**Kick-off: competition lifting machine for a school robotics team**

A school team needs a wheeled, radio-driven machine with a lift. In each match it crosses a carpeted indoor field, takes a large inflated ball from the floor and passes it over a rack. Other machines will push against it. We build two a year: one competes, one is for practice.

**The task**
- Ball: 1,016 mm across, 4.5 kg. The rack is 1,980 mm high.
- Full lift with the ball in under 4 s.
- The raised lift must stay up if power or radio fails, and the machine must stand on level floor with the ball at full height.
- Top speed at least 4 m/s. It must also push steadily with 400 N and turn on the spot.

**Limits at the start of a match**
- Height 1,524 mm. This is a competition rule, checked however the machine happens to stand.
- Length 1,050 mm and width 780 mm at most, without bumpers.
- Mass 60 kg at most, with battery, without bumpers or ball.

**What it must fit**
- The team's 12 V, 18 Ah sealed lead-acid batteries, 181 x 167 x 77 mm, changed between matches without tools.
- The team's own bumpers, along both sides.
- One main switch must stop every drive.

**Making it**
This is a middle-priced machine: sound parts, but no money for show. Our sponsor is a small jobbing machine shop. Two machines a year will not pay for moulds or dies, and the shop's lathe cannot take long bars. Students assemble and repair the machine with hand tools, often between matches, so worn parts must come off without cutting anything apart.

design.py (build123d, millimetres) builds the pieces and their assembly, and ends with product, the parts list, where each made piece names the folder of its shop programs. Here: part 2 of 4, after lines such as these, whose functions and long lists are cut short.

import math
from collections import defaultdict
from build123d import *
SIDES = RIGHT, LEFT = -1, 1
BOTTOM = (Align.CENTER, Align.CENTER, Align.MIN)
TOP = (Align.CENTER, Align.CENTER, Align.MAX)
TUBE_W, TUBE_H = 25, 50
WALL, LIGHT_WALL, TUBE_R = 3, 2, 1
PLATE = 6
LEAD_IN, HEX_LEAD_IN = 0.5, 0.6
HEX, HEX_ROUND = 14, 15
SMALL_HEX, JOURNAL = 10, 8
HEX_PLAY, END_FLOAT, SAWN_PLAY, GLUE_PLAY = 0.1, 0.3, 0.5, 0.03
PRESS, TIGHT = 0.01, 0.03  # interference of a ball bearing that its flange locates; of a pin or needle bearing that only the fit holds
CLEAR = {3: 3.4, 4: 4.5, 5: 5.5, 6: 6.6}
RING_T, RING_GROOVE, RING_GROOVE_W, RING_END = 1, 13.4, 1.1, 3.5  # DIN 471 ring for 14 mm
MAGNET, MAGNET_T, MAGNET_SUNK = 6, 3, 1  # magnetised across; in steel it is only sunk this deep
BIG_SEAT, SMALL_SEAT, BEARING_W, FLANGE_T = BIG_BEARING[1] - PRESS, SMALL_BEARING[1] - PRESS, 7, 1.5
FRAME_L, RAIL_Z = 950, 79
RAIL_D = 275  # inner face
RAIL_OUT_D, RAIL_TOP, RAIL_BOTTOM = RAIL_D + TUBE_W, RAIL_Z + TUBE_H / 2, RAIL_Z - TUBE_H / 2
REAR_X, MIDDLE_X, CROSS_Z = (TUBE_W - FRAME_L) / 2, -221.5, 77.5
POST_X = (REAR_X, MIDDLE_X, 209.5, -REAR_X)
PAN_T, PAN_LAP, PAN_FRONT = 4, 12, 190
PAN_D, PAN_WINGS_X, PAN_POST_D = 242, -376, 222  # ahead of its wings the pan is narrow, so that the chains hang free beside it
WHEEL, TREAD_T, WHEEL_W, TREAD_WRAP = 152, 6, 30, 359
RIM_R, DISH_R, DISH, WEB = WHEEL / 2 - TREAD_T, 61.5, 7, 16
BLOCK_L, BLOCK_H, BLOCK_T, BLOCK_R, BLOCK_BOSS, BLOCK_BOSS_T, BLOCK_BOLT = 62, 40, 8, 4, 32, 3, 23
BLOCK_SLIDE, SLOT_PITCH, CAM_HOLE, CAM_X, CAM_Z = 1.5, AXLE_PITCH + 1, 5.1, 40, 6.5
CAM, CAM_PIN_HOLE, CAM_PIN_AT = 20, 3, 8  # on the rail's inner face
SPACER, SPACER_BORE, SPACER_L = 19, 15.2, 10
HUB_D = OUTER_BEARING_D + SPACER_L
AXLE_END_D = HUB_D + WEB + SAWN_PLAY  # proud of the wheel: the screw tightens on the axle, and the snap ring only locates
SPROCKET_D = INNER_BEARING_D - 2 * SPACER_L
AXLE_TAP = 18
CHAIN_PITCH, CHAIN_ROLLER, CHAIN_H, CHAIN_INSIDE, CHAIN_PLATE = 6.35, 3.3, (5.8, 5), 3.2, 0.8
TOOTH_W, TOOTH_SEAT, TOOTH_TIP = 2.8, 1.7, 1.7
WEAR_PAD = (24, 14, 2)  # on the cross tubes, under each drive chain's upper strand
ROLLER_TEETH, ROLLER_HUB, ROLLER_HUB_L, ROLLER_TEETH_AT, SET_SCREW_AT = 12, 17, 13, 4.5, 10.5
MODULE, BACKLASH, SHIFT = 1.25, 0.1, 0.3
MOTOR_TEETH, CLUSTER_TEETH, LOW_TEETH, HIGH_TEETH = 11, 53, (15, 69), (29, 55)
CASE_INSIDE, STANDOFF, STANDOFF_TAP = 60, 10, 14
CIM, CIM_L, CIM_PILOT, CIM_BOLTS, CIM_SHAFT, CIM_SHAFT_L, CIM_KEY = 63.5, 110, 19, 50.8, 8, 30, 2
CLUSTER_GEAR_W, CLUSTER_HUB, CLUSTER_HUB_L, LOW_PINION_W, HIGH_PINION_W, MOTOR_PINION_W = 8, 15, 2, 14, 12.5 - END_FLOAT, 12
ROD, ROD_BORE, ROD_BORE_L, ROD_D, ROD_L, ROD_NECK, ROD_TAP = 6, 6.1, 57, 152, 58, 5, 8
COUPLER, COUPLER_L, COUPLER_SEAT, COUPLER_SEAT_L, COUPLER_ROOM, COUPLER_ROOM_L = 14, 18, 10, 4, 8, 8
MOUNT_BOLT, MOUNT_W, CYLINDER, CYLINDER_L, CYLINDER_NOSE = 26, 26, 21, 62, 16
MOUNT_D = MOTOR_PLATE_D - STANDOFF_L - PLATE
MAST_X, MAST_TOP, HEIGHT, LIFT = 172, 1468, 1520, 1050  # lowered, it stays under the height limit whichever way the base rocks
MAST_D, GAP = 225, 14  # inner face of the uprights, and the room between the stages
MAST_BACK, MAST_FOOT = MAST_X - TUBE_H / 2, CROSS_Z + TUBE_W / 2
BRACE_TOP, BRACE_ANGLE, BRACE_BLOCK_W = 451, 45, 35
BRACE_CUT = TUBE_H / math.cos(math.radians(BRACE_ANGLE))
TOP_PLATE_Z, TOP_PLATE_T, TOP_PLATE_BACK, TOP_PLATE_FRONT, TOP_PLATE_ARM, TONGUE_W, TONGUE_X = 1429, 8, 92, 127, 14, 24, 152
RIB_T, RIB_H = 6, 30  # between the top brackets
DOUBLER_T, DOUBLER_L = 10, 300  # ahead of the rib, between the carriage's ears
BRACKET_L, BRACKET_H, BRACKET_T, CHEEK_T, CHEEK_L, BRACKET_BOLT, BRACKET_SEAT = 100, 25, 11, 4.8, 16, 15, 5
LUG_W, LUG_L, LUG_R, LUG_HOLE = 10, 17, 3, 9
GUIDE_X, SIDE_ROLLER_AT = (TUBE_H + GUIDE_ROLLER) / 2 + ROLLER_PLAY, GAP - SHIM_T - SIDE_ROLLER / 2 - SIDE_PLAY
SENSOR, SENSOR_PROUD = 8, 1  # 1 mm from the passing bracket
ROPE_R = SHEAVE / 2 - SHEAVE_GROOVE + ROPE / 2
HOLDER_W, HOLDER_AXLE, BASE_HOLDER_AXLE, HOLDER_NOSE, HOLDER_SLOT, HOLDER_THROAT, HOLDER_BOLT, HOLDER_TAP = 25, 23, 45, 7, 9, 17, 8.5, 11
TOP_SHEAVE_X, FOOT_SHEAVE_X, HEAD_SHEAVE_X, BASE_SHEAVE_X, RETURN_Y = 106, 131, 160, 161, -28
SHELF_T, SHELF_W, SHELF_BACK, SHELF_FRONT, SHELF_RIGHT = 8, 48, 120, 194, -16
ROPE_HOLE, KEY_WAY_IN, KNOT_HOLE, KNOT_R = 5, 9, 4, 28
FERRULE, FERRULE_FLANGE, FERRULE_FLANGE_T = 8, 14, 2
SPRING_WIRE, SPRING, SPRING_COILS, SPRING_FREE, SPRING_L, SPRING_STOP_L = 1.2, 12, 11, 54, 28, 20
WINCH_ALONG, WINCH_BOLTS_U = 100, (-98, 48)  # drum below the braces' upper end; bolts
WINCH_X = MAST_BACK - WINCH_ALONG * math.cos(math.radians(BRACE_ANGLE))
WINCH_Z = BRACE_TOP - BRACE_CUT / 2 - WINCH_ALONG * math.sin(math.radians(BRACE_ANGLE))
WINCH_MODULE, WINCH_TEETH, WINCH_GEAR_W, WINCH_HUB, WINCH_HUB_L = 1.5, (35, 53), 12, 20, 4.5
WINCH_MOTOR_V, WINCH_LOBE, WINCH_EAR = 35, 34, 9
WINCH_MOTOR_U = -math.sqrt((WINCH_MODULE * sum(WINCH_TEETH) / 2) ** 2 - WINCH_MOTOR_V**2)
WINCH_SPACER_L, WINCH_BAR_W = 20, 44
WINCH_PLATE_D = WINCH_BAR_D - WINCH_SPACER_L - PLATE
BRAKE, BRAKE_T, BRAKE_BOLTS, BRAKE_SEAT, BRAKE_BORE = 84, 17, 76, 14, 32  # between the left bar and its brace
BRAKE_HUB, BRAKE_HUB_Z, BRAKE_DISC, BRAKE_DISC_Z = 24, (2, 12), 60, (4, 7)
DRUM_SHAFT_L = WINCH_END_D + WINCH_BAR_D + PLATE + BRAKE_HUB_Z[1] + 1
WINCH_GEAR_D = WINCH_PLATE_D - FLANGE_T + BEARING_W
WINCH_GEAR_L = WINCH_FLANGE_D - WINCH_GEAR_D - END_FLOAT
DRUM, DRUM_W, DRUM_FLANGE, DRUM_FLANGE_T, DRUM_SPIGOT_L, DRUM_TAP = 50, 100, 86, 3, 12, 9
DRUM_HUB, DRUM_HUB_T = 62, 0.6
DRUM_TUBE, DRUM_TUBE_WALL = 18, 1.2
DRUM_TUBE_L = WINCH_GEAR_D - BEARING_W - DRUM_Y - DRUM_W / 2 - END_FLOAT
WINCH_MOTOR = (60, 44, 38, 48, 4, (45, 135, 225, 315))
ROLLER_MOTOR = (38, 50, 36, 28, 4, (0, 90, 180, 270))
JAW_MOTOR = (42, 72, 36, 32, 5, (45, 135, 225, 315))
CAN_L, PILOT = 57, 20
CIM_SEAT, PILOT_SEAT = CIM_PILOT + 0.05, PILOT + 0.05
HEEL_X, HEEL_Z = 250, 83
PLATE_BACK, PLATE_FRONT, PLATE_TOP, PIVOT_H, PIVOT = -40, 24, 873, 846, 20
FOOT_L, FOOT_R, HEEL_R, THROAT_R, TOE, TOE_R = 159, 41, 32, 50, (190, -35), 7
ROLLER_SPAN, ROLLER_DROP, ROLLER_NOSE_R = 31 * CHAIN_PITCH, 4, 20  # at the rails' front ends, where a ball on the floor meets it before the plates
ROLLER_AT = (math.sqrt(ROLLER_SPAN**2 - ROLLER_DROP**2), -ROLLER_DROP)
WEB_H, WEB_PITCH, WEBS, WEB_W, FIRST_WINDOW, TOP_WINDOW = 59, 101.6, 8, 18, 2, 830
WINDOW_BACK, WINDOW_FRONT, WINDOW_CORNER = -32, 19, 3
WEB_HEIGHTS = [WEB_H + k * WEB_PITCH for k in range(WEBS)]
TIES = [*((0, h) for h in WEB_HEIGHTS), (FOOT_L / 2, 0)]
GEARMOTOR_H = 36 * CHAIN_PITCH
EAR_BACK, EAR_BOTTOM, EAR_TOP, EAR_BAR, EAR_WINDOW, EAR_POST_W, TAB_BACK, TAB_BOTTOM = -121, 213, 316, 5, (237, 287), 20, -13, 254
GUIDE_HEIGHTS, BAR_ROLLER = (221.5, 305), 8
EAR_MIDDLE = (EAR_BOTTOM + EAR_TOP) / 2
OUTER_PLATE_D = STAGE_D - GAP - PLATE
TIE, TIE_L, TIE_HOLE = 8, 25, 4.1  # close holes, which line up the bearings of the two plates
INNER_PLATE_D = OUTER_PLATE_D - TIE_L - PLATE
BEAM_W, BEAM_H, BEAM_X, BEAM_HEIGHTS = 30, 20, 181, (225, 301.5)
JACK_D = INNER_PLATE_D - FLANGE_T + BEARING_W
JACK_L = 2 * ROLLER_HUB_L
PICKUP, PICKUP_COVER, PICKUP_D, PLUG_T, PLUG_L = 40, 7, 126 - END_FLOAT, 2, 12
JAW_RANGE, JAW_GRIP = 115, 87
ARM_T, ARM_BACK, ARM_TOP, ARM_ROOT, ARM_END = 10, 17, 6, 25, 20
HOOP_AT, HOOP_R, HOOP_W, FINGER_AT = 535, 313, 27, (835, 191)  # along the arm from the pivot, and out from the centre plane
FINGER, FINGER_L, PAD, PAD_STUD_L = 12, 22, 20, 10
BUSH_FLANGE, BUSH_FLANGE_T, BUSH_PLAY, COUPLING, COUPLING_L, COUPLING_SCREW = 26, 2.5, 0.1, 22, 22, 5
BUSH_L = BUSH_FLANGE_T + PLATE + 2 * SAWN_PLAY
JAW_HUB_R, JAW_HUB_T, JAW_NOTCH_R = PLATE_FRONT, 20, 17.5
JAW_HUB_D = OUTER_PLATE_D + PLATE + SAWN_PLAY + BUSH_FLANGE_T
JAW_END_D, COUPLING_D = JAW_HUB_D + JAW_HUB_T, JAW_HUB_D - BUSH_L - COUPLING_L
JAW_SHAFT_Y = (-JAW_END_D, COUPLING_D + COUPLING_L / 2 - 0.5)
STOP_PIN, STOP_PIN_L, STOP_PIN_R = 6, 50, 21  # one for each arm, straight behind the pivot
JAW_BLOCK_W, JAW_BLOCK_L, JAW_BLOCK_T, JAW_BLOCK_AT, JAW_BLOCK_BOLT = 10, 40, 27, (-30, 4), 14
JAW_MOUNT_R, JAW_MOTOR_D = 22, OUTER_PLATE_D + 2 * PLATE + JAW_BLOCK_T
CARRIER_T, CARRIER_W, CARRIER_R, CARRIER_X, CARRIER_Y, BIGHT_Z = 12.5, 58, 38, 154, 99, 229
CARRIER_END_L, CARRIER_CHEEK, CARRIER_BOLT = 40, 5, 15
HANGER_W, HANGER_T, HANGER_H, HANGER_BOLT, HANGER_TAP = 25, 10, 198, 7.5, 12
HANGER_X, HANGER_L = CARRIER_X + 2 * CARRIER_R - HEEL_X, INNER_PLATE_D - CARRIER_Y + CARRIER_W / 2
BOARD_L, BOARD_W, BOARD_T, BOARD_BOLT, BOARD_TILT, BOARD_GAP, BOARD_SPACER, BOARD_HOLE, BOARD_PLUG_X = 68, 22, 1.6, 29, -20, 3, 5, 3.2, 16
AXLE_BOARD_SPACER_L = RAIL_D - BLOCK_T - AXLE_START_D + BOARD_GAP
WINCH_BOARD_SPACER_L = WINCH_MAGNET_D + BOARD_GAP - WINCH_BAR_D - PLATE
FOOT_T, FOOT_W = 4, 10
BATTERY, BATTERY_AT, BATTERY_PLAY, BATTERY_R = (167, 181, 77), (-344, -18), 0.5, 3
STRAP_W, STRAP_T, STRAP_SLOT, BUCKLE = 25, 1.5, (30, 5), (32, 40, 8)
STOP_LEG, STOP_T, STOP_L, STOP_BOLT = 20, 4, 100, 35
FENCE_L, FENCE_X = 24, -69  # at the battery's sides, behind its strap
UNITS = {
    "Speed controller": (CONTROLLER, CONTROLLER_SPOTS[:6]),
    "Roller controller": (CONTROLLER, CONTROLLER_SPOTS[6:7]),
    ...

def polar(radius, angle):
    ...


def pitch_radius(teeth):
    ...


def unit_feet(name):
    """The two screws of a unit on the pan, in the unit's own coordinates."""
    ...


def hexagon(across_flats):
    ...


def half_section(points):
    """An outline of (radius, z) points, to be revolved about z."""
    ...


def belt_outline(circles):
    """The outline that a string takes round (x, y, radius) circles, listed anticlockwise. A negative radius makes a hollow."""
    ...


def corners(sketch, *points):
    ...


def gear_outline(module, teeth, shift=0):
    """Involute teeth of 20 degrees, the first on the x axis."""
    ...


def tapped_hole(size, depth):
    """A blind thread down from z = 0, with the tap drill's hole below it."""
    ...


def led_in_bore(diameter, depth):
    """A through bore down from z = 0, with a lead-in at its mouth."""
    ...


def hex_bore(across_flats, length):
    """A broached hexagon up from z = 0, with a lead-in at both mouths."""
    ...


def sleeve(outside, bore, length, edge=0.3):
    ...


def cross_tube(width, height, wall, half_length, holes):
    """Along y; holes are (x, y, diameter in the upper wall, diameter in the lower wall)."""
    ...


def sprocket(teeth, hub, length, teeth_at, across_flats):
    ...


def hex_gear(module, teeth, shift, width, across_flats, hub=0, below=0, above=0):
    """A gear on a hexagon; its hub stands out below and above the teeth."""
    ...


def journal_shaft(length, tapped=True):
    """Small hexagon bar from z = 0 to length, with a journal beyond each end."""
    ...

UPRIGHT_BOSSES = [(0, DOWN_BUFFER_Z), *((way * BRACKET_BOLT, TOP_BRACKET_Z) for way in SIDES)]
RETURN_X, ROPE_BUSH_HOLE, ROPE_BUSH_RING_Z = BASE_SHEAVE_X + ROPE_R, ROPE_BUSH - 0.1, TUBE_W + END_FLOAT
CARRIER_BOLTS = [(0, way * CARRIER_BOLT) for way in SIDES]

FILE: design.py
def make_sheave_shelf():
    """Narrow on the right, where the return rope passes."""
    with BuildPart() as shelf:
        with BuildSketch(), Locations((SHELF_BACK - FOOT_SHEAVE_X, SHELF_RIGHT)):
            RectangleRounded(SHELF_FRONT - SHELF_BACK, SHELF_W, 5, align=Align.MIN)
        extrude(amount=SHELF_T)
        with GridLocations(0, 2 * HOLDER_BOLT, 1, 2):
            Hole(CLEAR[4] / 2)
    return shelf.part


def make_rope_spring():
    return sleeve(SPRING, SPRING - 2 * SPRING_WIRE, SPRING_L, edge=0)


# ---- Winch


def motor_bolts(motor, x=0, y=0):
    return [(x + dx, y + dy) for dx, dy in (polar(motor[3] / 2, angle) for angle in motor[5])]


WINCH_MOTOR_SPOTS = [(WINCH_MOTOR_U, way * WINCH_MOTOR_V) for way in SIDES]
WINCH_BOLTS = [(u, 0) for u in WINCH_BOLTS_U]
WINCH_MOTOR_BOLTS = [bolt for spot in WINCH_MOTOR_SPOTS for bolt in motor_bolts(WINCH_MOTOR, *spot)]


def make_winch_plate():
    lower, upper = ((*spot, WINCH_LOBE) for spot in WINCH_MOTOR_SPOTS)
    with BuildPart() as plate:
        extrude(belt_outline([(*WINCH_BOLTS[1], WINCH_EAR), upper, (*WINCH_BOLTS[0], WINCH_EAR), lower]), PLATE)
        with Locations(*WINCH_BOLTS):
            Hole(CLEAR[5] / 2)
        with Locations(*WINCH_MOTOR_BOLTS):
            Hole(CLEAR[4] / 2)
        for spots, seat in (([(0, 0)], BIG_SEAT), (WINCH_MOTOR_SPOTS, PILOT_SEAT)):
            with Locations(*((x, y, PLATE) for x, y in spots)):
                add(led_in_bore(seat, PLATE), mode=Mode.SUBTRACT)
    return plate.part


BRAKE_HOLES = [polar(BRAKE_BOLTS / 2, angle) for angle in (60, 180, 300)]


def winch_bar(threads, size, disc=0):
    """Lies along a brace, and carries an end bearing of the drum shaft. The bearing goes in from z = PLATE, which faces the drum."""
    with BuildPart() as bar:
        waist = (0, 0, WINCH_BAR_W / 2)
        extrude(belt_outline([(*WINCH_BOLTS[1], WINCH_EAR), waist, (*WINCH_BOLTS[0], WINCH_EAR), waist]), PLATE)
        if disc:
            Cylinder(disc / 2, PLATE, align=BOTTOM)
        with Locations(*WINCH_BOLTS):
            Hole(CLEAR[5] / 2)
        with Locations(*threads):
            Hole(size / 2)
        with Locations((0, 0, PLATE)):
            add(led_in_bore(BIG_SEAT, PLATE), mode=Mode.SUBTRACT)
    return bar.part


def make_winch_bar():
    return winch_bar([(way * BOARD_BOLT, 0) for way in SIDES], 3)


def make_brake_bar():
    """As large as the drum's flange"""
    return winch_bar(BRAKE_HOLES, 4, DRUM_FLANGE)


def make_winch_spacer():
    return sleeve(STANDOFF, CLEAR[5], WINCH_SPACER_L)


WINCH_SHORT_HUB_L = WINCH_GEAR_L - WINCH_GEAR_W - WINCH_HUB_L
WINCH_SCREWS = [Plane((0, 0, WINCH_HUB_L / 2), z_dir=(*polar(1, angle), 0)) for angle in (90, 330)]  # in the long hub, on two flats of the shaft


def make_winch_gear():
    with BuildPart() as gear:
        add(hex_gear(WINCH_MODULE, WINCH_TEETH[1], 0, WINCH_GEAR_W, HEX, WINCH_HUB, WINCH_HUB_L, WINCH_SHORT_HUB_L))
        with Locations(*WINCH_SCREWS):
            Cylinder(3 / 2, WINCH_HUB, align=BOTTOM, mode=Mode.SUBTRACT)
    return gear.part


def make_winch_pinion():
    return hex_gear(WINCH_MODULE, WINCH_TEETH[0], 0, WINCH_GEAR_W, SMALL_HEX)


def make_drum_shaft():
    """Rounded hexagon from end to end, with a pocket for the encoder's magnet. The gear's set screws locate it."""
    pocket = MAGNET / 2 + 0.05
    with BuildPart() as shaft:
        with BuildSketch():
            add(hexagon(HEX))
            Circle(HEX_ROUND / 2, mode=Mode.INTERSECT)
        extrude(amount=DRUM_SHAFT_L)
        revolve(half_section([(0, 0), (pocket, 0), (pocket, MAGNET_SUNK), (0, MAGNET_SUNK + 0.6 * pocket)]), Axis.Z, mode=Mode.SUBTRACT)
    return shaft.part


DRUM_SEAT = DRUM - 2 * WALL + 1
DRUM_SPIGOT, DRUM_SCREW_Z = DRUM_SEAT - 0.1, DRUM_FLANGE_T + DRUM_SPIGOT_L / 2


def make_drum_flange():
    """A rope's end goes through the hole beside the barrel, and is knotted outside."""
    r, spigot, end = DRUM_FLANGE / 2, DRUM_SPIGOT / 2, DRUM_FLANGE_T + DRUM_SPIGOT_L
    with BuildPart() as flange:
        revolve(half_section([(0, 0), (DRUM_HUB / 2, 0), (DRUM_HUB / 2, DRUM_HUB_T), (r, DRUM_HUB_T), (r, DRUM_FLANGE_T - 1), (r - 1, DRUM_FLANGE_T),
                              (spigot, DRUM_FLANGE_T), (spigot, end - 1), (spigot - 1, end), (0, end)]), Axis.Z)
        add(hex_bore(HEX, end), mode=Mode.SUBTRACT)
        with Locations(*(Plane((0, way * spigot, DRUM_SCREW_Z), z_dir=(0, way, 0)) for way in SIDES)):
            add(tapped_hole(4, DRUM_TAP), mode=Mode.SUBTRACT)
        with Locations((KNOT_R, 0, DRUM_FLANGE_T)):
            add(led_in_bore(KNOT_HOLE, DRUM_FLANGE_T), mode=Mode.SUBTRACT)
    return flange.part


def make_drum_barrel():
    """The rope lies in one layer on the plain tube, without a groove"""
    with BuildPart() as barrel:
        Cylinder(DRUM / 2, DRUM_W - 2 * DRUM_FLANGE_T)
        Hole(DRUM / 2 - WALL)
        with Locations(*(Plane((0, 0, way * (DRUM_W / 2 - DRUM_FLANGE_T)), z_dir=(0, 0, way)) for way in SIDES)):
            Cylinder(DRUM_SEAT / 2, DRUM_SPIGOT_L + 1, align=TOP, mode=Mode.SUBTRACT)
        with Locations(Plane.XZ), GridLocations(0, DRUM_W - 2 * DRUM_SCREW_Z, 1, 2):
            Hole(CLEAR[4] / 2)
    return barrel.part


def make_drum_spacer():
    return sleeve(DRUM_TUBE, DRUM_TUBE - 2 * DRUM_TUBE_WALL, DRUM_TUBE_L, edge=0)


# ---- Carriage, roller and jaw


def ladder_windows():
    edges = [h + way * WEB_W / 2 for h in WEB_HEIGHTS[FIRST_WINDOW:] for way in SIDES][1:] + [TOP_WINDOW]
    with BuildSketch() as windows:
        for low, high in zip(edges[::2], edges[1::2]):
            with Locations((WINDOW_BACK, low)):
                RectangleRounded(WINDOW_FRONT - WINDOW_BACK, high - low, WINDOW_CORNER, align=Align.MIN)
    return windows.sketch


def carriage_outline():
    with BuildSketch() as outline:
        Polygon((PLATE_BACK, -FOOT_R), (FOOT_L, -FOOT_R), (FOOT_L, FOOT_R), (PLATE_FRONT, FOOT_R), (PLATE_FRONT, PLATE_TOP), (PLATE_BACK, PLATE_TOP), align=None)
        for point, radius in (((PLATE_BACK, -FOOT_R), HEEL_R), ((PLATE_FRONT, FOOT_R), THROAT_R), ((PLATE_FRONT, PLATE_TOP), PLATE_FRONT)):
            fillet(corners(outline, point), radius)
        with Locations((FOOT_L, 0)):
            Circle(FOOT_R)
        with Locations(ROLLER_AT):
            Circle(ROLLER_NOSE_R)
        add(ladder_windows(), mode=Mode.SUBTRACT)
    return outline.sketch


GUIDE_SPOTS = [(MAST_X - HEEL_X + way * GUIDE_X, h) for h in GUIDE_HEIGHTS for way in SIDES]
BAR_BOLTS = [(MAST_X - HEEL_X, EAR_MIDDLE + way * BRACKET_BOLT) for way in SIDES]
SHAFT_SPOTS = [(0, 0), ROLLER_AT]
HANGER_BOLTS = [(HANGER_X + way * HANGER_BOLT, HANGER_H) for way in SIDES]
JAW_BLOCK_BOLTS = [(JAW_BLOCK_AT[0], JAW_BLOCK_AT[1] + k * JAW_BLOCK_BOLT) for k in (-1, 0, 1)]


def outer_plate(side):
    """Its ear reaches back past the mast and carries the guide rollers. The bearings go in from the outer face."""
    low, high = EAR_WINDOW
    post_back, post_front = (MAST_X - HEEL_X + way * EAR_POST_W / 2 for way in SIDES)
    sill = WEB_HEIGHTS[FIRST_WINDOW] + WEB_W / 2 + WINDOW_CORNER
    with BuildPart() as plate:
        with BuildSketch() as outline:
            add(carriage_outline())
            with Locations((EAR_BACK, EAR_BOTTOM)):
                RectangleRounded(PLATE_BACK - EAR_BACK + WINDOW_CORNER, EAR_TOP - EAR_BOTTOM, WINDOW_CORNER, align=Align.MIN)
            with Locations((EAR_BACK + EAR_BAR, low)):
                RectangleRounded(post_back - EAR_BACK - EAR_BAR, high - low, WINDOW_CORNER, align=Align.MIN, mode=Mode.SUBTRACT)
            Polygon((post_front, low), (WINDOW_FRONT, low), (WINDOW_FRONT, TAB_BOTTOM), (TAB_BACK, TAB_BOTTOM), (TAB_BACK, sill), (TAB_BACK, high), (post_front, high), align=None, mode=Mode.SUBTRACT)
            fillet(corners(outline, (post_front, low), (post_front, high), (WINDOW_FRONT, low)), WINDOW_CORNER)
            fillet(corners(outline, (WINDOW_FRONT, TAB_BOTTOM)), 2 * WINDOW_CORNER)
        extrude(amount=PLATE)
        with Locations((0, PIVOT_H)):
            Hole(PIVOT / 2)
        with Locations(*TIES):
            Hole(TIE_HOLE / 2)
        with Locations(*GUIDE_SPOTS):
            Hole(5.1 / 2)
        with Locations(*BAR_BOLTS):
            Hole(CLEAR[5] / 2)
        with Locations((-STOP_PIN_R, PIVOT_H)):
            Hole((STOP_PIN - TIGHT) / 2)
        if side == LEFT:
            with Locations((0, PIVOT_H)), Locations(*JAW_BLOCK_BOLTS):
                Hole(5 / 2)
        with Locations(*(Pos(x, y, PLATE) if side == RIGHT else Pos(x, y) * Rot(180, 0, 0) for x, y in SHAFT_SPOTS)):
            add(led_in_bore(SMALL_SEAT, PLATE), mode=Mode.SUBTRACT)
    return plate.part


def make_right_outer_plate():
    return outer_plate(RIGHT)


def make_left_outer_plate():
    """Also carries the jaw's gearmotor"""
    return outer_plate(LEFT)


def make_inner_plate():
    """The right one steadies the inner end of its stop pin."""
    with BuildPart() as plate:
        with BuildSketch():
            add(carriage_outline())
            with Locations(TOE):
                SlotCenterPoint((-TOE_R, TOE_R), (0, 0), 2 * TOE_R)
        extrude(amount=PLATE)
        with Locations((0, PIVOT_H)):
            Hole(PIVOT / 2)
        with Locations((-STOP_PIN_R, PIVOT_H)):
            Hole((STOP_PIN + 0.1) / 2)
        with Locations((0, GEARMOTOR_H)):
            Hole(PILOT / 2)
        with Locations(*SHAFT_SPOTS):
            Hole(SMALL_SEAT / 2)
        with Locations(*TIES):
            Hole(TIE_HOLE / 2)
        with Locations(*HANGER_BOLTS, *motor_bolts(ROLLER_MOTOR, 0, GEARMOTOR_H)):
            Hole(CLEAR[4] / 2)
    return plate.part


def make_plate_tie():
    return sleeve(TIE, 4, TIE_L)


BEAM_HOLES = [(RETURN_X - BEAM_X, RETURN_Y, CLEAR[5], CLEAR[5]), (HEAD_SHEAVE_X + ROPE_R - BEAM_X, 0, FERRULE + 0.1, FERRULE + 0.1)]


def make_carriage_beam():
    """The lift rope is knotted under the upper one; the return rope's eye bolt goes through the lower."""
    return cross_tube(BEAM_W, BEAM_H, LIGHT_WALL, OUTER_PLATE_D, BEAM_HOLES)


def make_rope_ferrule():
    """Lines the lift rope's hole in the beam; the knot bears on its flange, below z = 0."""
    r, bore, flange = FERRULE / 2, KNOT_HOLE / 2, FERRULE_FLANGE / 2
    with BuildPart() as ferrule:
        revolve(half_section([(bore + 1, -FERRULE_FLANGE_T), (flange, -FERRULE_FLANGE_T), (flange, 0), (r, 0), (r, BEAM_H - LEAD_IN), (r - LEAD_IN, BEAM_H),
                              (bore + 1, BEAM_H), (bore, BEAM_H - 1), (bore, 1 - FERRULE_FLANGE_T)]), Axis.Z)
    return ferrule.part


def make_side_roller_bar():
    length = EAR_TOP - EAR_BOTTOM
    with BuildPart() as bar:
        Box(LUG_W, length, LUG_W, align=BOTTOM)
        with GridLocations(0, 2 * BRACKET_BOLT, 1, 2):
            Hole(5 / 2)
        with Locations(Plane.YZ * Pos(0, SIDE_ROLLER_AT)), GridLocations(length - 2 * BAR_ROLLER, 0, 2, 1):
            Hole(4 / 2)
    return bar.part


def make_chain_hanger():
    """Stands out from the left inner plate, with the cable chain's moving end under it. The chain's middle is y = 0."""
    with BuildPart() as hanger:
        with Locations((0, -CARRIER_W / 2)):
            Box(HANGER_W, HANGER_L, HANGER_T, align=(Align.CENTER, Align.MIN, Align.CENTER))
        with Locations(*CARRIER_BOLTS):
            Hole(CLEAR[4] / 2)
        with Locations(*(Plane((way * HANGER_BOLT, INNER_PLATE_D - CARRIER_Y, 0), z_dir=(0, 1, 0)) for way in SIDES)):
            add(tapped_hole(4, HANGER_TAP), mode=Mode.SUBTRACT)
    return hanger.part


def make_roller_sprocket():
    with BuildPart() as wheel:
        add(sprocket(ROLLER_TEETH, ROLLER_HUB, ROLLER_HUB_L, ROLLER_TEETH_AT, SMALL_HEX))
        with Locations(Plane((0, 0, SET_SCREW_AT), z_dir=(0, 1, 0))):
            Cylinder(3 / 2, ROLLER_HUB, align=BOTTOM, mode=Mode.SUBTRACT)
    return wheel.part


def make_jackshaft():
    return journal_shaft(JACK_L)


def make_roller_shaft():
    return journal_shaft(2 * (JACK_D + JACK_L))


def make_roller_tube():
    return sleeve(PICKUP, PICKUP - 2 * LIGHT_WALL, 2 * (PICKUP_D - PLUG_T), edge=0)


PLUG_SPIGOT = PICKUP - 2 * LIGHT_WALL - 0.2


def make_roller_plug():
    """Both are welded in on a hexagon mandrel, which lines up their bores."""
    r, spigot = PICKUP / 2, PLUG_SPIGOT / 2
    with BuildPart() as plug:
        revolve(half_section([(0, 0), (r, 0), (r, PLUG_T), (spigot, PLUG_T), (spigot, PLUG_L - 1), (spigot - 1, PLUG_L), (0, PLUG_L)]), Axis.Z)
        add(hex_bore(SMALL_HEX, PLUG_L), mode=Mode.SUBTRACT)
    return plug.part


def make_roller_cover():
    return sleeve(PICKUP + 2 * PICKUP_COVER, PICKUP, 2 * (PICKUP_D - PLUG_L), edge=0)


def make_jaw_plate():
    """One arm: x runs along it from the pivot, y out from the centre plane. The bow keeps the ball from rolling out sideways."""
    middle = JAW_HUB_D + JAW_HUB_T / 2
    with BuildPart() as arm:
        with BuildSketch():
            add(belt_outline([(ARM_ROOT, middle, JAW_HUB_T / 2), (HOOP_AT, 0, -HOOP_R), (*FINGER_AT, ARM_END / 2), (HOOP_AT, 0, HOOP_R + HOOP_W)]))
            with Locations((-ARM_TOP, JAW_HUB_D)):
                Rectangle(ARM_TOP + ARM_ROOT, JAW_HUB_T, align=Align.MIN)
        extrude(amount=ARM_T)
        with Locations(FINGER_AT):
            Hole(CLEAR[5] / 2)
    return arm.part


def make_jaw_hub():
    """The arm is welded on its flat. The two ends of its notch meet the stop pin, folded and open."""
    pin, far = math.degrees(math.asin(STOP_PIN / 2 / STOP_PIN_R)), 2 * JAW_HUB_R
    with BuildPart() as hub:
        with BuildSketch():
            Circle(JAW_HUB_R)
            Polygon((0, 0), *(polar(far, angle) for angle in (180 - JAW_RANGE - pin, 180 - JAW_RANGE / 2, 180 + pin)), align=None, mode=Mode.SUBTRACT)
            Circle(JAW_NOTCH_R)
            with Locations((ARM_BACK, TOP_WINDOW - PIVOT_H)):
                Rectangle(far, far, align=(Align.MAX, Align.MIN), mode=Mode.INTERSECT)
        extrude(amount=JAW_HUB_T)
        add(hex_bore(HEX, JAW_HUB_T), mode=Mode.SUBTRACT)
    return hub.part


def make_jaw_finger():
    return sleeve(FINGER, 5, FINGER_L)


def make_jaw_motor_block():
    with BuildPart() as block:
        Box(JAW_BLOCK_W, JAW_BLOCK_L, JAW_BLOCK_T, align=BOTTOM)
        with GridLocations(0, JAW_BLOCK_BOLT, 1, 3):
            Hole(CLEAR[5] / 2)
    return block.part


def make_jaw_motor_plate():
    """Its x runs aft, and the gearmotor's pilot goes in from z = PLATE. The stop pin locates the plate, which steadies the pin's outer end."""
    bolts = [(-x, h) for x, h in JAW_BLOCK_BOLTS]
    with BuildPart() as plate:
        extrude(belt_outline([(0, 0, JAW_MOUNT_R), (*bolts[0], JAW_BLOCK_W / 2), (*bolts[-1], JAW_BLOCK_W / 2)]), PLATE)
        with Locations(*bolts, *motor_bolts(JAW_MOTOR)):
            Hole(CLEAR[5] / 2)
        with Locations((STOP_PIN_R, 0)):
            Hole((STOP_PIN + 0.1) / 2)
        with Locations((0, 0, PLATE)):
            add(led_in_bore(PILOT_SEAT, PLATE), mode=Mode.SUBTRACT)
    return plate.part


def make_jaw_bush():
    """Turns with the jaw's shaft in the top hole of an outer plate."""
    r, end = (PIVOT - BUSH_PLAY) / 2, BUSH_L
    with BuildPart() as bush:
        revolve(half_section([(0, 0), (BUSH_FLANGE / 2, 0), (BUSH_FLANGE / 2, BUSH_FLANGE_T), (r, BUSH_FLANGE_T), (r, end - LEAD_IN), (r - LEAD_IN, end), (0, end)]), Axis.Z)
        add(hex_bore(HEX, end), mode=Mode.SUBTRACT)
    return bush.part


def make_jaw_shaft():
    """Plain hexagon bar. A screw in its end keeps the right arm on."""
    with BuildPart() as shaft:
        extrude(hexagon(HEX), JAW_SHAFT_Y[1] - JAW_SHAFT_Y[0])
        with Locations(Rot(180, 0, 0)):
            add(tapped_hole(6, AXLE_TAP), mode=Mode.SUBTRACT)
    return shaft.part


COUPLING_SCREWS_Z = (COUPLING_SCREW, COUPLING_L - COUPLING_SCREW)


def make_jaw_coupling():
    with BuildPart() as coupling:
        Cylinder(COUPLING / 2, COUPLING_L, align=BOTTOM)
        chamfer(coupling.edges().filter_by(GeomType.CIRCLE), LEAD_IN)
        add(hex_bore(HEX, COUPLING_L), mode=Mode.SUBTRACT)
        with Locations(*(Plane((0, 0, z), z_dir=(0, 1, 0)) for z in COUPLING_SCREWS_Z)):
            Cylinder(3 / 2, COUPLING, align=BOTTOM, mode=Mode.SUBTRACT)
    return coupling.part


# ---- Encoders


def make_encoder_board():
    """The angle sensor sits in the middle of the upper side and faces the magnet."""
    with BuildPart() as board:
        with BuildSketch():
            RectangleRounded(BOARD_L, BOARD_W, 2)
        extrude(amount=BOARD_T)
        with GridLocations(2 * BOARD_BOLT, 0, 2, 1):
            Hole(BOARD_HOLE / 2)
    return board.part


def make_axle_board_spacer():
    return sleeve(BOARD_SPACER, BOARD_HOLE, AXLE_BOARD_SPACER_L, edge=0)


def make_winch_board_spacer():
    return sleeve(BOARD_SPACER, BOARD_HOLE, WINCH_BOARD_SPACER_L, edge=0)


# ---- Bought: fasteners and bearings

BUTTON_HEAD = {3: (5.7, 1.65, 2), 4: (7.6, 2.2, 2.5), 5: (9.5, 2.75, 3), 6: (10.5, 3.3, 4)}  # ISO 7380: across, high, key
CAP_HEAD = {3: (5.5, 3, 2.5), 4: (7, 4, 3), 5: (8.5, 5, 4)}  # ISO 4762
LOCK_NUT_AF, LOCK_NUT_T, LOCK_NUT_H = 8, 4.7, 6.2  # ISO 7040 M5
THIN_NUT = {6: (10, 3), 8: (13, 4), 16: (24, 8)}  # ISO 4035: across flats, high
WASHERS = {"Washer M4": (4.3, 9, 0.8), "Washer M5": (5.3, 10, 1), "Wide washer M4": (4.3, 12, 1), "Wide washer M5": (5.3, 15, 1.2), "Wide washer M6": (6.4, 18, 1.6)}


def make_button_screw(size, length):
    across, high, key = BUTTON_HEAD[size]
    with BuildPart() as screw:
        with BuildSketch(Plane.XZ):
            with BuildLine():
                Polyline((0.2 * across, high), (0, high), (0, -length), (size / 2, -length), (size / 2, 0), (across / 2, 0), (across / 2, 0.15 * high))
                RadiusArc((across / 2, 0.15 * high), (0.2 * across, high), -0.6 * across)
            make_face()
        revolve(axis=Axis.Z)
        extrude(Pos(0, 0, high) * hexagon(key), -0.6 * high, mode=Mode.SUBTRACT)
    return screw.part


def make_cap_screw(size, length):
    across, high, key = CAP_HEAD[size]
    with BuildPart() as screw:
        Cylinder(across / 2, high, align=BOTTOM)
        Cylinder(size / 2, length, align=TOP)
        extrude(Pos(0, 0, high) * hexagon(key), -0.55 * high, mode=Mode.SUBTRACT)
    return screw.part


def make_set_screw():
    with BuildPart() as screw:
        Cylinder(3 / 2, 4, align=TOP)
        extrude(hexagon(1.5), -1.5, mode=Mode.SUBTRACT)
    return screw.part


def make_lock_nut():
    with BuildPart() as nut:
        extrude(hexagon(LOCK_NUT_AF), LOCK_NUT_T)
        Cylinder(LOCK_NUT_AF / 2 - 0.25, LOCK_NUT_H, align=BOTTOM)
        Hole(5 / 2)
    return nut.part


def make_thin_nut(size):
    across_flats, high = THIN_NUT[size]
    with BuildPart() as nut:
        extrude(hexagon(across_flats), high)
        Hole(size / 2)
    return nut.part


def make_washer(name):
    bore, outside, thickness = WASHERS[name]
    return sleeve(outside, bore, thickness, edge=0)


def make_snap_ring():
    with BuildPart() as ring:
        with BuildSketch():
            Circle(RING_GROOVE / 2 + 2)
            with Locations((RING_GROOVE / 2 + 1.4, 0)):
                RectangleRounded(3.6, 8, 1.2)
                with GridLocations(0, 4.6, 1, 2):
                    Circle(0.85, mode=Mode.SUBTRACT)
                Rectangle(6, 1.2, mode=Mode.SUBTRACT)
            Circle(RING_GROOVE / 2, mode=Mode.SUBTRACT)
        extrude(amount=RING_T)
    return ring.part


def make_pin(diameter, length):
    with BuildPart() as pin:
        Cylinder(diameter / 2, length, align=BOTTOM)
        chamfer(pin.edges().filter_by(GeomType.CIRCLE), 0.15)
    return pin.part


def make_inner_ring(bearing):
    bore, _, width, _, outside = bearing
    with BuildPart() as ring:
        add(sleeve(outside, bore, width, edge=0))
        with Locations((0, 0, width / 2 - 1)):
            add(sleeve(outside + 2, outside, 2, edge=0))
    return ring.part


def make_flanged_outer_ring(bearing):
    """The flange's back is z = 0; the shields lie a little below both faces."""
    _, outside, width, flange, inner = bearing
    r, lip, bore, back = outside / 2, outside / 2 - 1.8, inner / 2 + 0.1, FLANGE_T - width
    with BuildPart() as ring:
        revolve(half_section([(bore, back + 0.4), (lip, back + 0.4), (lip, back), (r - 0.3, back), (r, back + 0.3), (r, 0), (flange / 2, 0), (flange / 2, FLANGE_T),
                              (lip, FLANGE_T), (lip, FLANGE_T - 0.4), (bore, FLANGE_T - 0.4)]), Axis.Z)
        with Locations((0, 0, back + width / 2)):
            Cylinder(bore + 1, 2.1, mode=Mode.SUBTRACT)
    return ring.part


def make_chain(teeth, centres):
    """ANSI 25 roller chain round two equal sprockets, the second at x = centres."""
    radius = pitch_radius(teeth)
    count = round((2 * centres / CHAIN_PITCH + teeth) / 2) * 2
    wrap = math.pi * radius
    pins = []
    for k in range(count):
        second, run = divmod(k * 2 * (centres + wrap) / count, centres + wrap)
        spot = Vector(run, -radius) if run < centres else Vector(centres, 0) + polar(radius, (run - centres) / wrap * 180 - 90)
        pins.append(Vector(centres, 0) - spot if second else spot)
    free = [pin for pin in pins if min(pin.length, (pin - (centres, 0)).length) > radius + TOOTH_TIP + CHAIN_ROLLER / 2 + 0.2]
    links = [Pos((a + b) / 2) * Rot(0, 0, math.degrees(math.atan2(b.Y - a.Y, b.X - a.X))) for a, b in zip(pins, pins[1:] + pins[:1])]
    with BuildPart() as chain:
        for k, height in enumerate(CHAIN_H):
            with BuildSketch(*(Plane.XY.offset(z - CHAIN_PLATE / 2) for z in (way * (CHAIN_INSIDE / 2 + (k + 0.5) * CHAIN_PLATE) for way in SIDES))), Locations(*links[k::2]):
                SlotCenterToCenter(CHAIN_PITCH, height)
        extrude(amount=CHAIN_PLATE)
        with Locations(*free):
            Cylinder(CHAIN_ROLLER / 2, CHAIN_INSIDE)
    return chain.part


# ---- Bought: motors and actuators; each has its mounting face at z = 0 and its body below, or above for the brake

CIM_JOURNAL_L, CIM_KEY_FROM, OUTPUT_IN, MOTOR_TAP = 12, 8, 20, 10
WINCH_SHOULDER = WINCH_GEAR_D + WINCH_HUB_L - WINCH_PLATE_D
ROLLER_SHOULDER = JACK_D + 2 * ROLLER_TEETH_AT - INNER_PLATE_D
JAW_SHOULDER = JAW_MOTOR_D - JAW_END_D
JAW_OUTPUT_L = JAW_END_D - JAW_SHAFT_Y[1] - 1
PISTON_ROD, PISTON_IN, PISTON_THREAD_L, NOSE_L, PORT_Z, PORT_H = 6, 30, 12, 16, (-8, -54), 19

PISTON_OUT = ROD_D - COUPLER_ROOM_L - 2 - MOUNT_D


def make_drive_motor():
    """CIM motor: 19 mm pilot, two holes 50.8 mm apart."""
    r = CIM / 2
    with BuildPart() as motor:
        revolve(half_section([(0, 2.5), (CIM_PILOT / 2, 2.5), (CIM_PILOT / 2, 0), (r - 1, 0), (r, -1), (r, -10), (r - 0.4, -10), (r - 0.4, 14 - CIM_L), (r, 14 - CIM_L),
                              (r, 6 - CIM_L), (r - 2, 4 - CIM_L), (12, 4 - CIM_L), (11, -CIM_L), (0, -CIM_L)]), Axis.Z)
        Cylinder(CIM_SHAFT / 2 + 0.05, 2 * CIM_JOURNAL_L + 1, mode=Mode.SUBTRACT)
        with GridLocations(0, CIM_BOLTS, 1, 2):
            Hole(5 / 2, MOTOR_TAP)
    return motor.part


def make_drive_motor_shaft():
    with BuildPart() as shaft:
        with Locations((0, 0, -CIM_JOURNAL_L)):
            Cylinder(CIM_SHAFT / 2, CIM_JOURNAL_L + CIM_SHAFT_L, align=BOTTOM)
        with Locations((CIM_SHAFT / 2, 0, CIM_KEY_FROM)):
            Box(CIM_KEY - 0.4, CIM_KEY, CIM_SHAFT_L - CIM_KEY_FROM, align=BOTTOM)
    return shaft.part


def make_motor_pinion():
    with BuildPart() as pinion:
        extrude(gear_outline(MODULE, MOTOR_TEETH, SHIFT), MOTOR_PINION_W)
        Hole((CIM_SHAFT + GLUE_PLAY) / 2)
        with Locations((CIM_SHAFT / 2, 0)):
            Box(CIM_KEY - 0.2, CIM_KEY, MOTOR_PINION_W, align=BOTTOM, mode=Mode.SUBTRACT)
    return pinion.part


def make_gearmotor(motor, across_flats=SMALL_HEX):
    """A planetary head on a 550-size motor, with its vents and two terminals."""
    head, head_l, can, _, bolt, _ = motor
    end, pilot = -head_l - CAN_L, PILOT / 2 - 0.05
    with BuildPart() as case:
        revolve(half_section([(0, 3), (pilot, 3), (pilot, 0), (head / 2, 0), (head / 2, 1 - head_l), (head / 2 - 1, -head_l), (can / 2, -head_l), (can / 2, end + 1.5),
                              (can / 2 - 1.5, end), (6.5, end), (6.5, end - 4), (0, end - 4)]), Axis.Z)
        Cylinder((across_flats + 3) / 2 + 0.05, 2 * OUTPUT_IN + 1, mode=Mode.SUBTRACT)
        with Locations(*motor_bolts(motor)):
            Hole(bolt / 2, MOTOR_TAP)
        with Locations((0, 0, end)):
            with PolarLocations(11.5, 4, start_angle=45):
                Cylinder(3.5, 24, mode=Mode.SUBTRACT)
            with GridLocations(0, 26, 1, 2):
                Box(5, 1, 6, align=TOP)
        with Locations((0, 0, -head_l - 9)), PolarLocations(can / 2, 2):
            Box(3, 12, 4, mode=Mode.SUBTRACT)
        if head > can + 15:
            with Locations((0, 0, -head_l)), PolarLocations((head + can) / 4, 4, start_angle=45):
                Cylinder(3.5, 3, align=TOP)
    return case.part


def make_gearmotor_shaft(shoulder, length, across_flats=SMALL_HEX):
    with BuildPart() as shaft:
        with Locations((0, 0, shoulder)):
            Cylinder((across_flats + 3) / 2, shoulder + OUTPUT_IN, align=TOP)
        extrude(hexagon(across_flats), shoulder + length)
        with Locations((0, 0, shoulder + length)):
            Hole(4 / 2, MOTOR_TAP + 2)
    return shaft.part


def make_brake():
    """Springs clamp the disc until the coil is fed."""
    r, bore, room, (low, high) = BRAKE / 2, BRAKE_BORE / 2, BRAKE_DISC / 2 + 1, BRAKE_DISC_Z
    with BuildPart() as case:
        revolve(half_section([(bore, 0), (r, 0), (r, BRAKE_T), (bore, BRAKE_T), (bore, high + 0.1), (room, high + 0.1), (room, low - 0.1), (bore, low - 0.1)]), Axis.Z)
        with Locations(*((x, y, BRAKE_T) for x, y in BRAKE_HOLES)):
            CounterBoreHole(CLEAR[4] / 2, 4.2, BRAKE_T - BRAKE_SEAT)
    return case.part


def make_brake_disc():
    with BuildPart() as disc:
        for diameter, (low, high) in ((BRAKE_HUB, BRAKE_HUB_Z), (BRAKE_DISC, BRAKE_DISC_Z)):
            with Locations((0, 0, low)):
                Cylinder(diameter / 2, high - low, align=BOTTOM)
        extrude(hexagon(HEX + HEX_PLAY), BRAKE_T, mode=Mode.SUBTRACT)
    return disc.part


def make_shift_cylinder():
    with BuildPart() as cylinder:
        Cylinder(CYLINDER / 2, CYLINDER_L, align=TOP)
        Cylinder(CYLINDER_NOSE / 2, NOSE_L, align=BOTTOM)
        with Locations(*(Plane((0, 0, z), z_dir=(0, 1, 0)) for z in PORT_Z)):
            Cylinder(4.5, PORT_H, align=BOTTOM)
        with Locations((0, 0, -PISTON_IN)):
            Cylinder(PISTON_ROD / 2 + 0.05, PISTON_IN + NOSE_L, align=BOTTOM, mode=Mode.SUBTRACT)
    return cylinder.part


def make_piston_rod():
    with BuildPart() as rod:
        with Locations((0, 0, PISTON_OUT)):
            Cylinder(PISTON_ROD / 2, PISTON_OUT + PISTON_IN, align=TOP)
    return rod.part


# ---- Bought: fittings

EYE, EYE_WIRE, EYE_COLLAR, EYE_BOLT_L, SENSOR_L = 14, 3, 10, 75, 45


def make_wear_pad():
    with BuildPart() as pad:
        Box(*WEAR_PAD, align=BOTTOM)
    return pad.part


def make_jaw_pad():
    """A round-nosed rubber buffer on a stud."""
    with BuildPart() as pad:
        Cylinder(PAD / 2, PAD / 2, align=BOTTOM)
        with Locations((0, 0, PAD / 2)):
            Sphere(PAD / 2)
        Cylinder(5 / 2, PAD_STUD_L, align=TOP)
    return pad.part


def make_chain_end():
    """The cable chain's end link, with a flange at z = 0. The leads turn out between its cheeks."""
    inside = CARRIER_W - 2 * CARRIER_CHEEK
    with BuildPart() as link:
        Box(CARRIER_T, CARRIER_W, CARRIER_END_L, align=TOP)
        with Locations((0, 0, -MOTOR_TAP)):
            Box(CARRIER_T - 3, inside, CARRIER_END_L, align=TOP, mode=Mode.SUBTRACT)
            Box(CARRIER_T, inside, CARRIER_END_L / 2, align=TOP, mode=Mode.SUBTRACT)
        with Locations(*CARRIER_BOLTS):
            Hole(4 / 2, MOTOR_TAP)
    return link.part


def make_battery_strap():
    """Webbing round the battery and through two slots in the pan."""
    width, height = BATTERY[1], BATTERY[2] + PAN_T
    with BuildPart() as strap:
        with BuildSketch(Plane.YZ), Locations((0, height / 2 - PAN_T)):
            RectangleRounded(width + 2 * STRAP_T, height + 2 * STRAP_T, 1 + STRAP_T)
            RectangleRounded(width, height, 1, mode=Mode.SUBTRACT)
        extrude(amount=STRAP_W / 2, both=True)
    return strap.part


def make_strap_buckle():
    """It comes on one end of the strap."""
    width, length, height = BUCKLE
    with BuildPart() as buckle:
        Box(width, length, height, align=BOTTOM)
        fillet(buckle.edges().filter_by(Axis.Z), 4)
        with GridLocations(0, length - 14, 1, 2):
            Box(STRAP_W + 1, 6, height, align=BOTTOM, mode=Mode.SUBTRACT)
    return buckle.part


def make_limit_switch():
    with BuildPart() as switch:
        Cylinder(SENSOR / 2, SENSOR_L, align=BOTTOM)
    return switch.part


def make_eye_bolt():
    with BuildPart() as bolt:
        Cylinder(5 / 2, EYE_BOLT_L, align=TOP)
        Cylinder(EYE_COLLAR / 2, 3, align=BOTTOM)
        with Locations(Plane.YZ * Pos(0, EYE / 2 + 1)):
            Torus((EYE - EYE_WIRE) / 2, EYE_WIRE / 2)
    return bolt.part


# ---- Bought: electrics and air; each stands on z = 0, as a plain outline with two screw lugs


def unit_base(name, height):
    """The housing's lower part, with a lug for each screw."""
    length, width, _ = UNITS[name][0]
    with BuildPart() as base:
        with BuildSketch():
            RectangleRounded(length, width, 3)
        extrude(amount=height)
        with BuildSketch():
            SlotOverall(length + 2 * FOOT_W + 2, 12)
        extrude(amount=FOOT_T)
        with Locations(*unit_feet(name)):
            Hole(CLEAR[4] / 2)
    return base.part


def make_speed_controller():
    """Screw terminals at both ends of the deck, and a fan over the transistors."""
    length, _, height = UNITS["Speed controller"][0]
    with BuildPart() as unit:
        add(unit_base("Speed controller", height - 22))
        with Locations((0, 0, height)):
            Box(40, 40, 22, align=TOP)
            Cylinder(18.5, 8, align=TOP, mode=Mode.SUBTRACT)
            Cylinder(9, 8, align=TOP)
            with PolarLocations(13.5, 5):
                Box(11, 1.5, 8, align=TOP)
        with Locations((0, 0, height - 22)), GridLocations(length - 8, 46, 2, 2):
            Box(8, 8, 9, align=BOTTOM)
    return unit.part


def make_breaker_panel():
    height = UNITS["Breaker panel"][0][2]
    with BuildPart() as unit:
        add(unit_base("Breaker panel", height / 2))
        with Locations((12, 0, height)), GridLocations(0, 22, 1, 4):
            Box(30, 10, height / 2, align=TOP)
        with Locations((-22, 0, height - 4)), GridLocations(0, 12, 1, 7):
            Box(20, 6, height / 2, align=TOP)
    return unit.part


def make_main_breaker():
    height = UNITS["Main breaker"][0][2]
    with BuildPart() as unit:
        add(unit_base("Main breaker", height - 16))
        with Locations((0, 10, height)):
            Box(44, 22, 16, align=TOP)
        with Locations((0, 10, height)):
            Cylinder(5, 4, align=BOTTOM)
        with Locations((0, -13, height - 16)), GridLocations(30, 0, 2, 1):
            Cylinder(3.2, 14, align=BOTTOM)
    return unit.part


def make_battery_plug():
    """A mated pair of two-pole plugs; the robot's half is screwed down, and the battery's has a handle."""
    length, width, height = UNITS["Battery plug"][0]
    with BuildPart() as unit:
        Box(length, width, height, align=BOTTOM)
        fillet(unit.edges().filter_by(Axis.Y), 3)
        with Locations((0, 0, height)):
            Box(length, 1, 2, mode=Mode.SUBTRACT)
        with Locations(*((x, y, height) for x, y in unit_feet("Battery plug"))):
            CounterBoreHole(CLEAR[4] / 2, 4.2, height - FOOT_T)
        with Locations((0, -width / 4, height)):
            Box(length - 6, 8, 30, align=BOTTOM)
            Box(length - 14, 8, 24, align=BOTTOM, mode=Mode.SUBTRACT)
    return unit.part


def make_robot_controller():
    length, width, height = UNITS["Robot controller"][0]
    with BuildPart() as unit:
        add(unit_base("Robot controller", height - 6))
        with Locations((0, 0, height)):
            Box(length - 36, width - 30, 6, align=TOP)
            with GridLocations(length - 16, 0, 2, 1):
                Box(8, width - 16, 6, align=TOP)
            with GridLocations(8, 0, 8, 1):
                Cylinder(1.5, 1, align=BOTTOM)
    return unit.part


def make_radio_modem():
    length, _, height = UNITS["Radio modem"][0]
    with BuildPart() as unit:
        add(unit_base("Radio modem", height))
        with Locations((length / 2 - 10, 0, height)):
            Cylinder(4, 24, align=BOTTOM)
    return unit.part


def make_relay():
    length, _, height = UNITS["Relay"][0]
    with BuildPart() as unit:
        add(unit_base("Relay", height - 6))
        with Locations((0, 0, height)):
            Box(19, 5, 6, align=TOP)
            with GridLocations(length - 10, 28, 2, 2):
                Box(1, 6.3, 6, align=TOP)
    return unit.part


def make_compressor():
    length, width, height = UNITS["Compressor"][0]
    axis = width / 2 + FOOT_T
    with BuildPart() as unit:
        add(unit_base("Compressor", 2 * FOOT_T))
        with Locations(Plane.YZ * Pos(0, axis)):
            Cylinder(width / 2 - 1, length - 4)
        with Locations((length / 2 - 28, 0, axis)):
            Cylinder(15, height - axis, align=BOTTOM)
        with Locations(*((length / 2 - 28, 0, height - 6 * k) for k in range(6))):
            Box(38, 38, 3, align=TOP)
    return unit.part


def make_air_tank():
    length, width, height = UNITS["Air tank"][0]
    with BuildPart() as unit:
        with Locations(Plane.YZ * Pos(0, height / 2 + 1)):
            Cylinder(width / 2 - 1, length - 12)
            fillet(unit.edges().filter_by(GeomType.CIRCLE), 12)
            Cylinder(7, length)
        with BuildSketch():
            SlotOverall(length + 2 * FOOT_W + 2, 12)
        extrude(amount=FOOT_T)
        with Locations(*unit_feet("Air tank")):
            Hole(CLEAR[4] / 2)
    return unit.part


def make_regulator():
    """A manifold with the regulator's knob, the gauge and the pressure switch."""
    height = UNITS["Regulator"][0][2]
    with BuildPart() as unit:
        add(unit_base("Regulator", height - 22))
        for x, diameter, top in ((-20, 16, height), (0, 20, height - 2), (21, 14, height - 6)):
            with Locations((x, 0)):
                Cylinder(diameter / 2, top, align=BOTTOM)
    return unit.part


def make_shift_valve():
    """Both coils sit at one end."""
    length, width, height = UNITS["Shift valve"][0]
    with BuildPart() as unit:
        add(unit_base("Shift valve", height - 8))
        with Locations((length / 2 - 12, 0, height)), GridLocations(0, width / 2 - 1, 1, 2):
            Box(20, width / 2 - 3, 8, align=TOP)
        with Locations((-12, 0, height)), GridLocations(16, 0, 2, 1):
            Cylinder(5, 8, align=TOP)
    return unit.part


TERMINAL_Y, TERMINAL_Z, TERMINAL_L = 72, 32, 10


def make_battery():
    """12 V 18 Ah, lying on its side with the terminals forward."""
    with BuildPart() as battery:
        Box(*BATTERY, align=BOTTOM)
        fillet(battery.edges().filter_by(Axis.X), BATTERY_R)
        with Locations((BATTERY[0] / 2 + TERMINAL_L / 2, 0, TERMINAL_Z)), GridLocations(0, 2 * TERMINAL_Y, 1, 2):
            Box(TERMINAL_L, 3, 12)
    return battery.part


# ---- Putting it together: each copy gets its place, its body and its step in the order of assembly

places, bodies, joins = defaultdict(list), defaultdict(list), []
joints, couples, stops, loops, springs, drives = [], [], [], [], [], []
UP, DOWN, AHEAD, ASTERN, ACROSS = [0, 0, 1], [0, 0, -1], [1, 0, 0], [-1, 0, 0], [0, 1, 0]
SIDE_NAME = {RIGHT: "right", LEFT: "left"}
FLIP = Rot(180, 0, 0)


def facing(way, x, y, z, turn=0):
    """A place whose own z points along way * y and whose own y points up."""
    return Location(Plane((x, y, z), x_dir=(-way, 0, 0), z_dir=(0, way, 0))) * Rot(0, 0, turn)


def outward(side, x, d, z, turn=0):
    return facing(side, x, side * d, z, turn)


def inward(side, x, d, z, turn=0):
    return facing(-side, x, side * d, z, turn)


def lift(height):
    return Pos(0, 0, height)


def own_z(place, way=1):
    return [round(way * v, 4) for v in Plane(place).z_dir]


def copy(name, place, body="frame"):
    places[name].append(place)
    bodies[body].append(f"{name}-{len(places[name])}")
    return bodies[body][-1]


def fit(steps, name, spots, body="frame", way=1, travel=40):
    """Puts one copy, or several at once. They come from a direction, or from their own +z (1) or -z (-1)."""
    several = isinstance(spots, list)
    spots = spots if several else [spots]
    copies = [copy(name, spot, body) for spot in spots]
    steps.append({"put": copies, "from": way if isinstance(way, list) else own_z(spots[0], way), "travel": travel})
    return copies if several else copies[0]


def screw(steps, kind, size, length, spots, body="frame", travel=None):
    """A screw that has no lock nut goes in with medium thread lock, which is not listed as a join"""
    return fit(steps, f"{kind} screw M{size}x{length}", spots, body, travel=travel or length + 12)


def bolt_through_tube(steps, length, spots):
    """The places are on the tube's inner face."""
    fit(steps, "Crush sleeve", spots)
    fit(steps, "Washer M5", [spot * lift(TUBE_W) for spot in spots], travel=10)
    screw(steps, "Cap", 5, length, [spot * lift(TUBE_W + WASHERS["Washer M5"][2]) for spot in spots])


def fit_group(steps, name, group, **way):
    steps += [{"group": name, "steps": group}, {"put": ["@" + name], **way}]


def join(kind, first, *others):
    joins.extend([first, other, kind] for other in others)


def fit_bearing(steps, size, place, seat, body, shaft_body):
    """Presses a flanged bearing into its seat; the place is the flange's back."""
    inner, outer = copy(f"{size} inner ring", place * lift(FLANGE_T - BEARING_W), shaft_body), copy(f"{size} outer ring", place, body)
    steps.append({"put": [inner, outer], "from": own_z(place), "travel": 10})
    join("press", outer, seat)
    return inner


def fit_ring(steps, place, shaft, body, way, travel):
    ring = fit(steps, "Snap ring", place, body, way, travel)
    join("snap", ring, shaft)


def fit_chain(steps, name, start, end, body):
    """A chain from one sprocket's middle to the other's."""
    chain = copy(name, Location(Plane(start, x_dir=Vector(end) - Vector(start), z_dir=ACROSS)), body)
    steps.append({"put": [chain], "in_place": "threaded"})
    return chain


def hinge(name, on, place, axis=ACROSS, **more):
    joints.append({"name": name, "type": "hinge", "on": on, "moves": name, "at": list(place.position), "axis": axis, **more})
    return name


def slide(name, on, place, axis, travel, back=0, **more):
    joints.append({"name": name, "type": "slide", "on": on, "moves": name, "at": list(place.position), "axis": axis, "range": [-back, travel], **more})
    return name


def mesh(turn, teeth, direction, other_teeth):
    """The turn at which a gear meshes with one that stands at turn; direction leads from that one to it."""
    tooth = 360 / other_teeth
    return (direction + 180 - (180 - (direction - turn) * teeth) / other_teeth + tooth / 2) % tooth - tooth / 2


def gear_couple(follower, driver, gears, teeth):
    couples.append({"follows": follower, "drive": driver, "ratio": -teeth[1] / teeth[0], "between": gears})


def chain_couple(follower, driver, sprockets, chain):
    couples.append({"follows": follower, "drive": driver, "between": sprockets, "belt": chain})


def weld_frame(steps):
    """TIG welded in a jig."""
    foot = fit(steps, "Foot tube", Pos(MAST_X, 0, CROSS_Z))
    middle = fit(steps, "Middle tube", facing(LEFT, MIDDLE_X, -RAIL_D, CROSS_Z), way=UP)
    rear = fit(steps, "Rear tube", facing(LEFT, REAR_X, -RAIL_D, RAIL_Z), way=UP)
    rails, uprights = {}, {}
    for side in SIDES:
        rails[side] = fit(steps, "Side rail", outward(side, 0, RAIL_D + TUBE_W / 2, RAIL_Z))
        join("weld", rails[side], foot, middle, rear)
        join("weld", rails[side], *fit(steps, "Bumper post", [Pos(x, side * (RAIL_OUT_D + TUBE_H / 2), RAIL_BOTTOM) for x in POST_X], way=[0, side, 0]))
        uprights[side] = fit(steps, f"{SIDE_NAME[side].title()} upright", Pos(MAST_X, side * (MAST_D + TUBE_W / 2), MAST_FOOT) * Rot(0, 0, 90 - 90 * side))
        block = fit(steps, "Brace block", Pos(MAST_BACK + BRACE_BLOCK_W / 2, side * (MAST_D + TUBE_W + RAIL_OUT_D) / 2, BRACE_TOP - BRACE_CUT), way=[0, side, 0])
        bosses = fit(steps, "Upright boss", [outward(side, MAST_X + x, MAST_D, z) for x, z in UPRIGHT_BOSSES], way=-1)
        join("weld", uprights[side], foot, block, *bosses)
        join("weld", fit(steps, "Brace", on_brace(RIGHT, side * (RAIL_D + TUBE_W / 2)), way=[0, side, 0]), rails[side], block)
    top = fit(steps, "Top plate", Pos(MAST_X, 0, TOP_PLATE_Z), way=ASTERN, travel=80)
    rib = fit(steps, "Top rib", Pos(TOP_PLATE_FRONT - RIB_T / 2, 0, TOP_PLATE_Z + TOP_PLATE_T))
    join("weld", top, *uprights.values(), rib)
    join("weld", fit(steps, "Top doubler", Pos(TOP_PLATE_FRONT + DOUBLER_T / 2, 0, TOP_PLATE_Z + TOP_PLATE_T)), top, rib)
    floor = []
    pan = fit(floor, "Belly pan", lift(RAIL_BOTTOM - PAN_T))
    for tube, x in ((middle, MIDDLE_X), (foot, MAST_BACK + TUBE_W / 2)):
        for pan_post in fit(floor, "Pan post", [Pos(x, side * PAN_POST_D, RAIL_BOTTOM) for side in SIDES]):
            join("weld", pan_post, pan, tube)
    fence_d = (BATTERY[1] + STOP_T) / 2 + BATTERY_PLAY
    join("weld", pan, *fit(floor, "Battery fence", [Pos(*BATTERY_AT, RAIL_BOTTOM) * Pos(FENCE_X, side * fence_d) for side in SIDES]))
    fit_group(steps, "pan", floor, **{"from": DOWN, "travel": 40})
    join("weld", pan, *rails.values(), rear)
    for lane, (tube, x) in enumerate(((middle, MIDDLE_X), (foot, MAST_X))):
        join("glue", tube, *fit(steps, "Wear pad", [Pos(x, side * chain_lane(lane), MAST_FOOT) for side in SIDES], travel=10))


def chain_lane(lane):
    return SPROCKET_D + (lane + 0.5) * SPACER_L


def on_brace(way, y):
    """A place on the drum's axis whose own x runs up the braces."""
    return facing(way, WINCH_X, y, WINCH_Z, 90 + way * (90 - BRACE_ANGLE))


def fit_bearing_blocks(steps, side, x, z, body):
    outer, inner = outward(side, x, RAIL_OUT_D, z), inward(side, x, RAIL_D, z)
    fit_bearing(steps, "F6902", outer * lift(BLOCK_T), fit(steps, "Outer bearing block", outer), "frame", body)
    fit_bearing(steps, "F6902", inner * lift(BLOCK_T), fit(steps, "Inner bearing block", inner), "frame", body)
    screw(steps, "Button", 5, 40, [outer * Pos(way * BLOCK_BOLT, 0, BLOCK_T) for way in SIDES])


def fit_chain_cam(steps, side, x):
    """It bears on the end of the inner block of the axle at x."""
    way = math.copysign(1, x)
    bolt = inward(side, x - way * CAM_X, RAIL_D, RAIL_Z + CAM_Z)
    turn = math.degrees(math.acos(way * side * (CAM / 2 + BLOCK_L / 2 - CAM_X) / BLOCK_SLIDE))
    fit(steps, "Crush sleeve", bolt * FLIP)
    fit(steps, "Chain cam", bolt * Rot(0, 0, turn) * Pos(-BLOCK_SLIDE, 0), travel=12)
    screw(steps, "Button", 5, 40, bolt * lift(-TUBE_W) * FLIP)
    fit(steps, "Lock nut M5", bolt * lift(BLOCK_T), travel=10)


def fit_hub_screw(steps, end, body):
    fit(steps, "Wide washer M6", end, body)
    screw(steps, "Button", 6, 16, end * lift(WASHERS["Wide washer M6"][2]), body)


def fit_wheel(steps, side, x, z, turn, body):
    hub, wheel = outward(side, x, HUB_D, z), []
    fit(steps, "Shaft spacer", hub * lift(-SPACER_L), body)
    rim = fit(wheel, "Wheel", hub * lift(WEB / 2) * Rot(0, 0, turn), body)
    tread = fit(wheel, "Tread", hub * lift((WEB - WHEEL_W) / 2) * Rot(0, 0, turn + 90 - TREAD_WRAP / 2), body)
    join("glue", tread, rim)
    fit_group(steps, body + " wheel", wheel, **{"from": own_z(hub), "travel": 50})
    fit_hub_screw(steps, outward(side, x, AXLE_END_D, z), body)
    return tread


def fit_encoder(steps, face, spacer, spacer_l, screw_l, shaft, magnet, body):
    """The board stands on two spacers over the magnet in a shaft's end."""
    join("glue", fit(steps, "Magnet", magnet, body, -1, 6), shaft)
    holes = [face * Pos(way * BOARD_BOLT, 0) for way in SIDES]
    fit(steps, spacer, holes, travel=spacer_l + 10)
    fit(steps, "Encoder board", face * lift(spacer_l + BOARD_T) * FLIP, way=-1, travel=10)
    screw(steps, "Cap", 3, screw_l, [hole * lift(spacer_l + BOARD_T) for hole in holes])
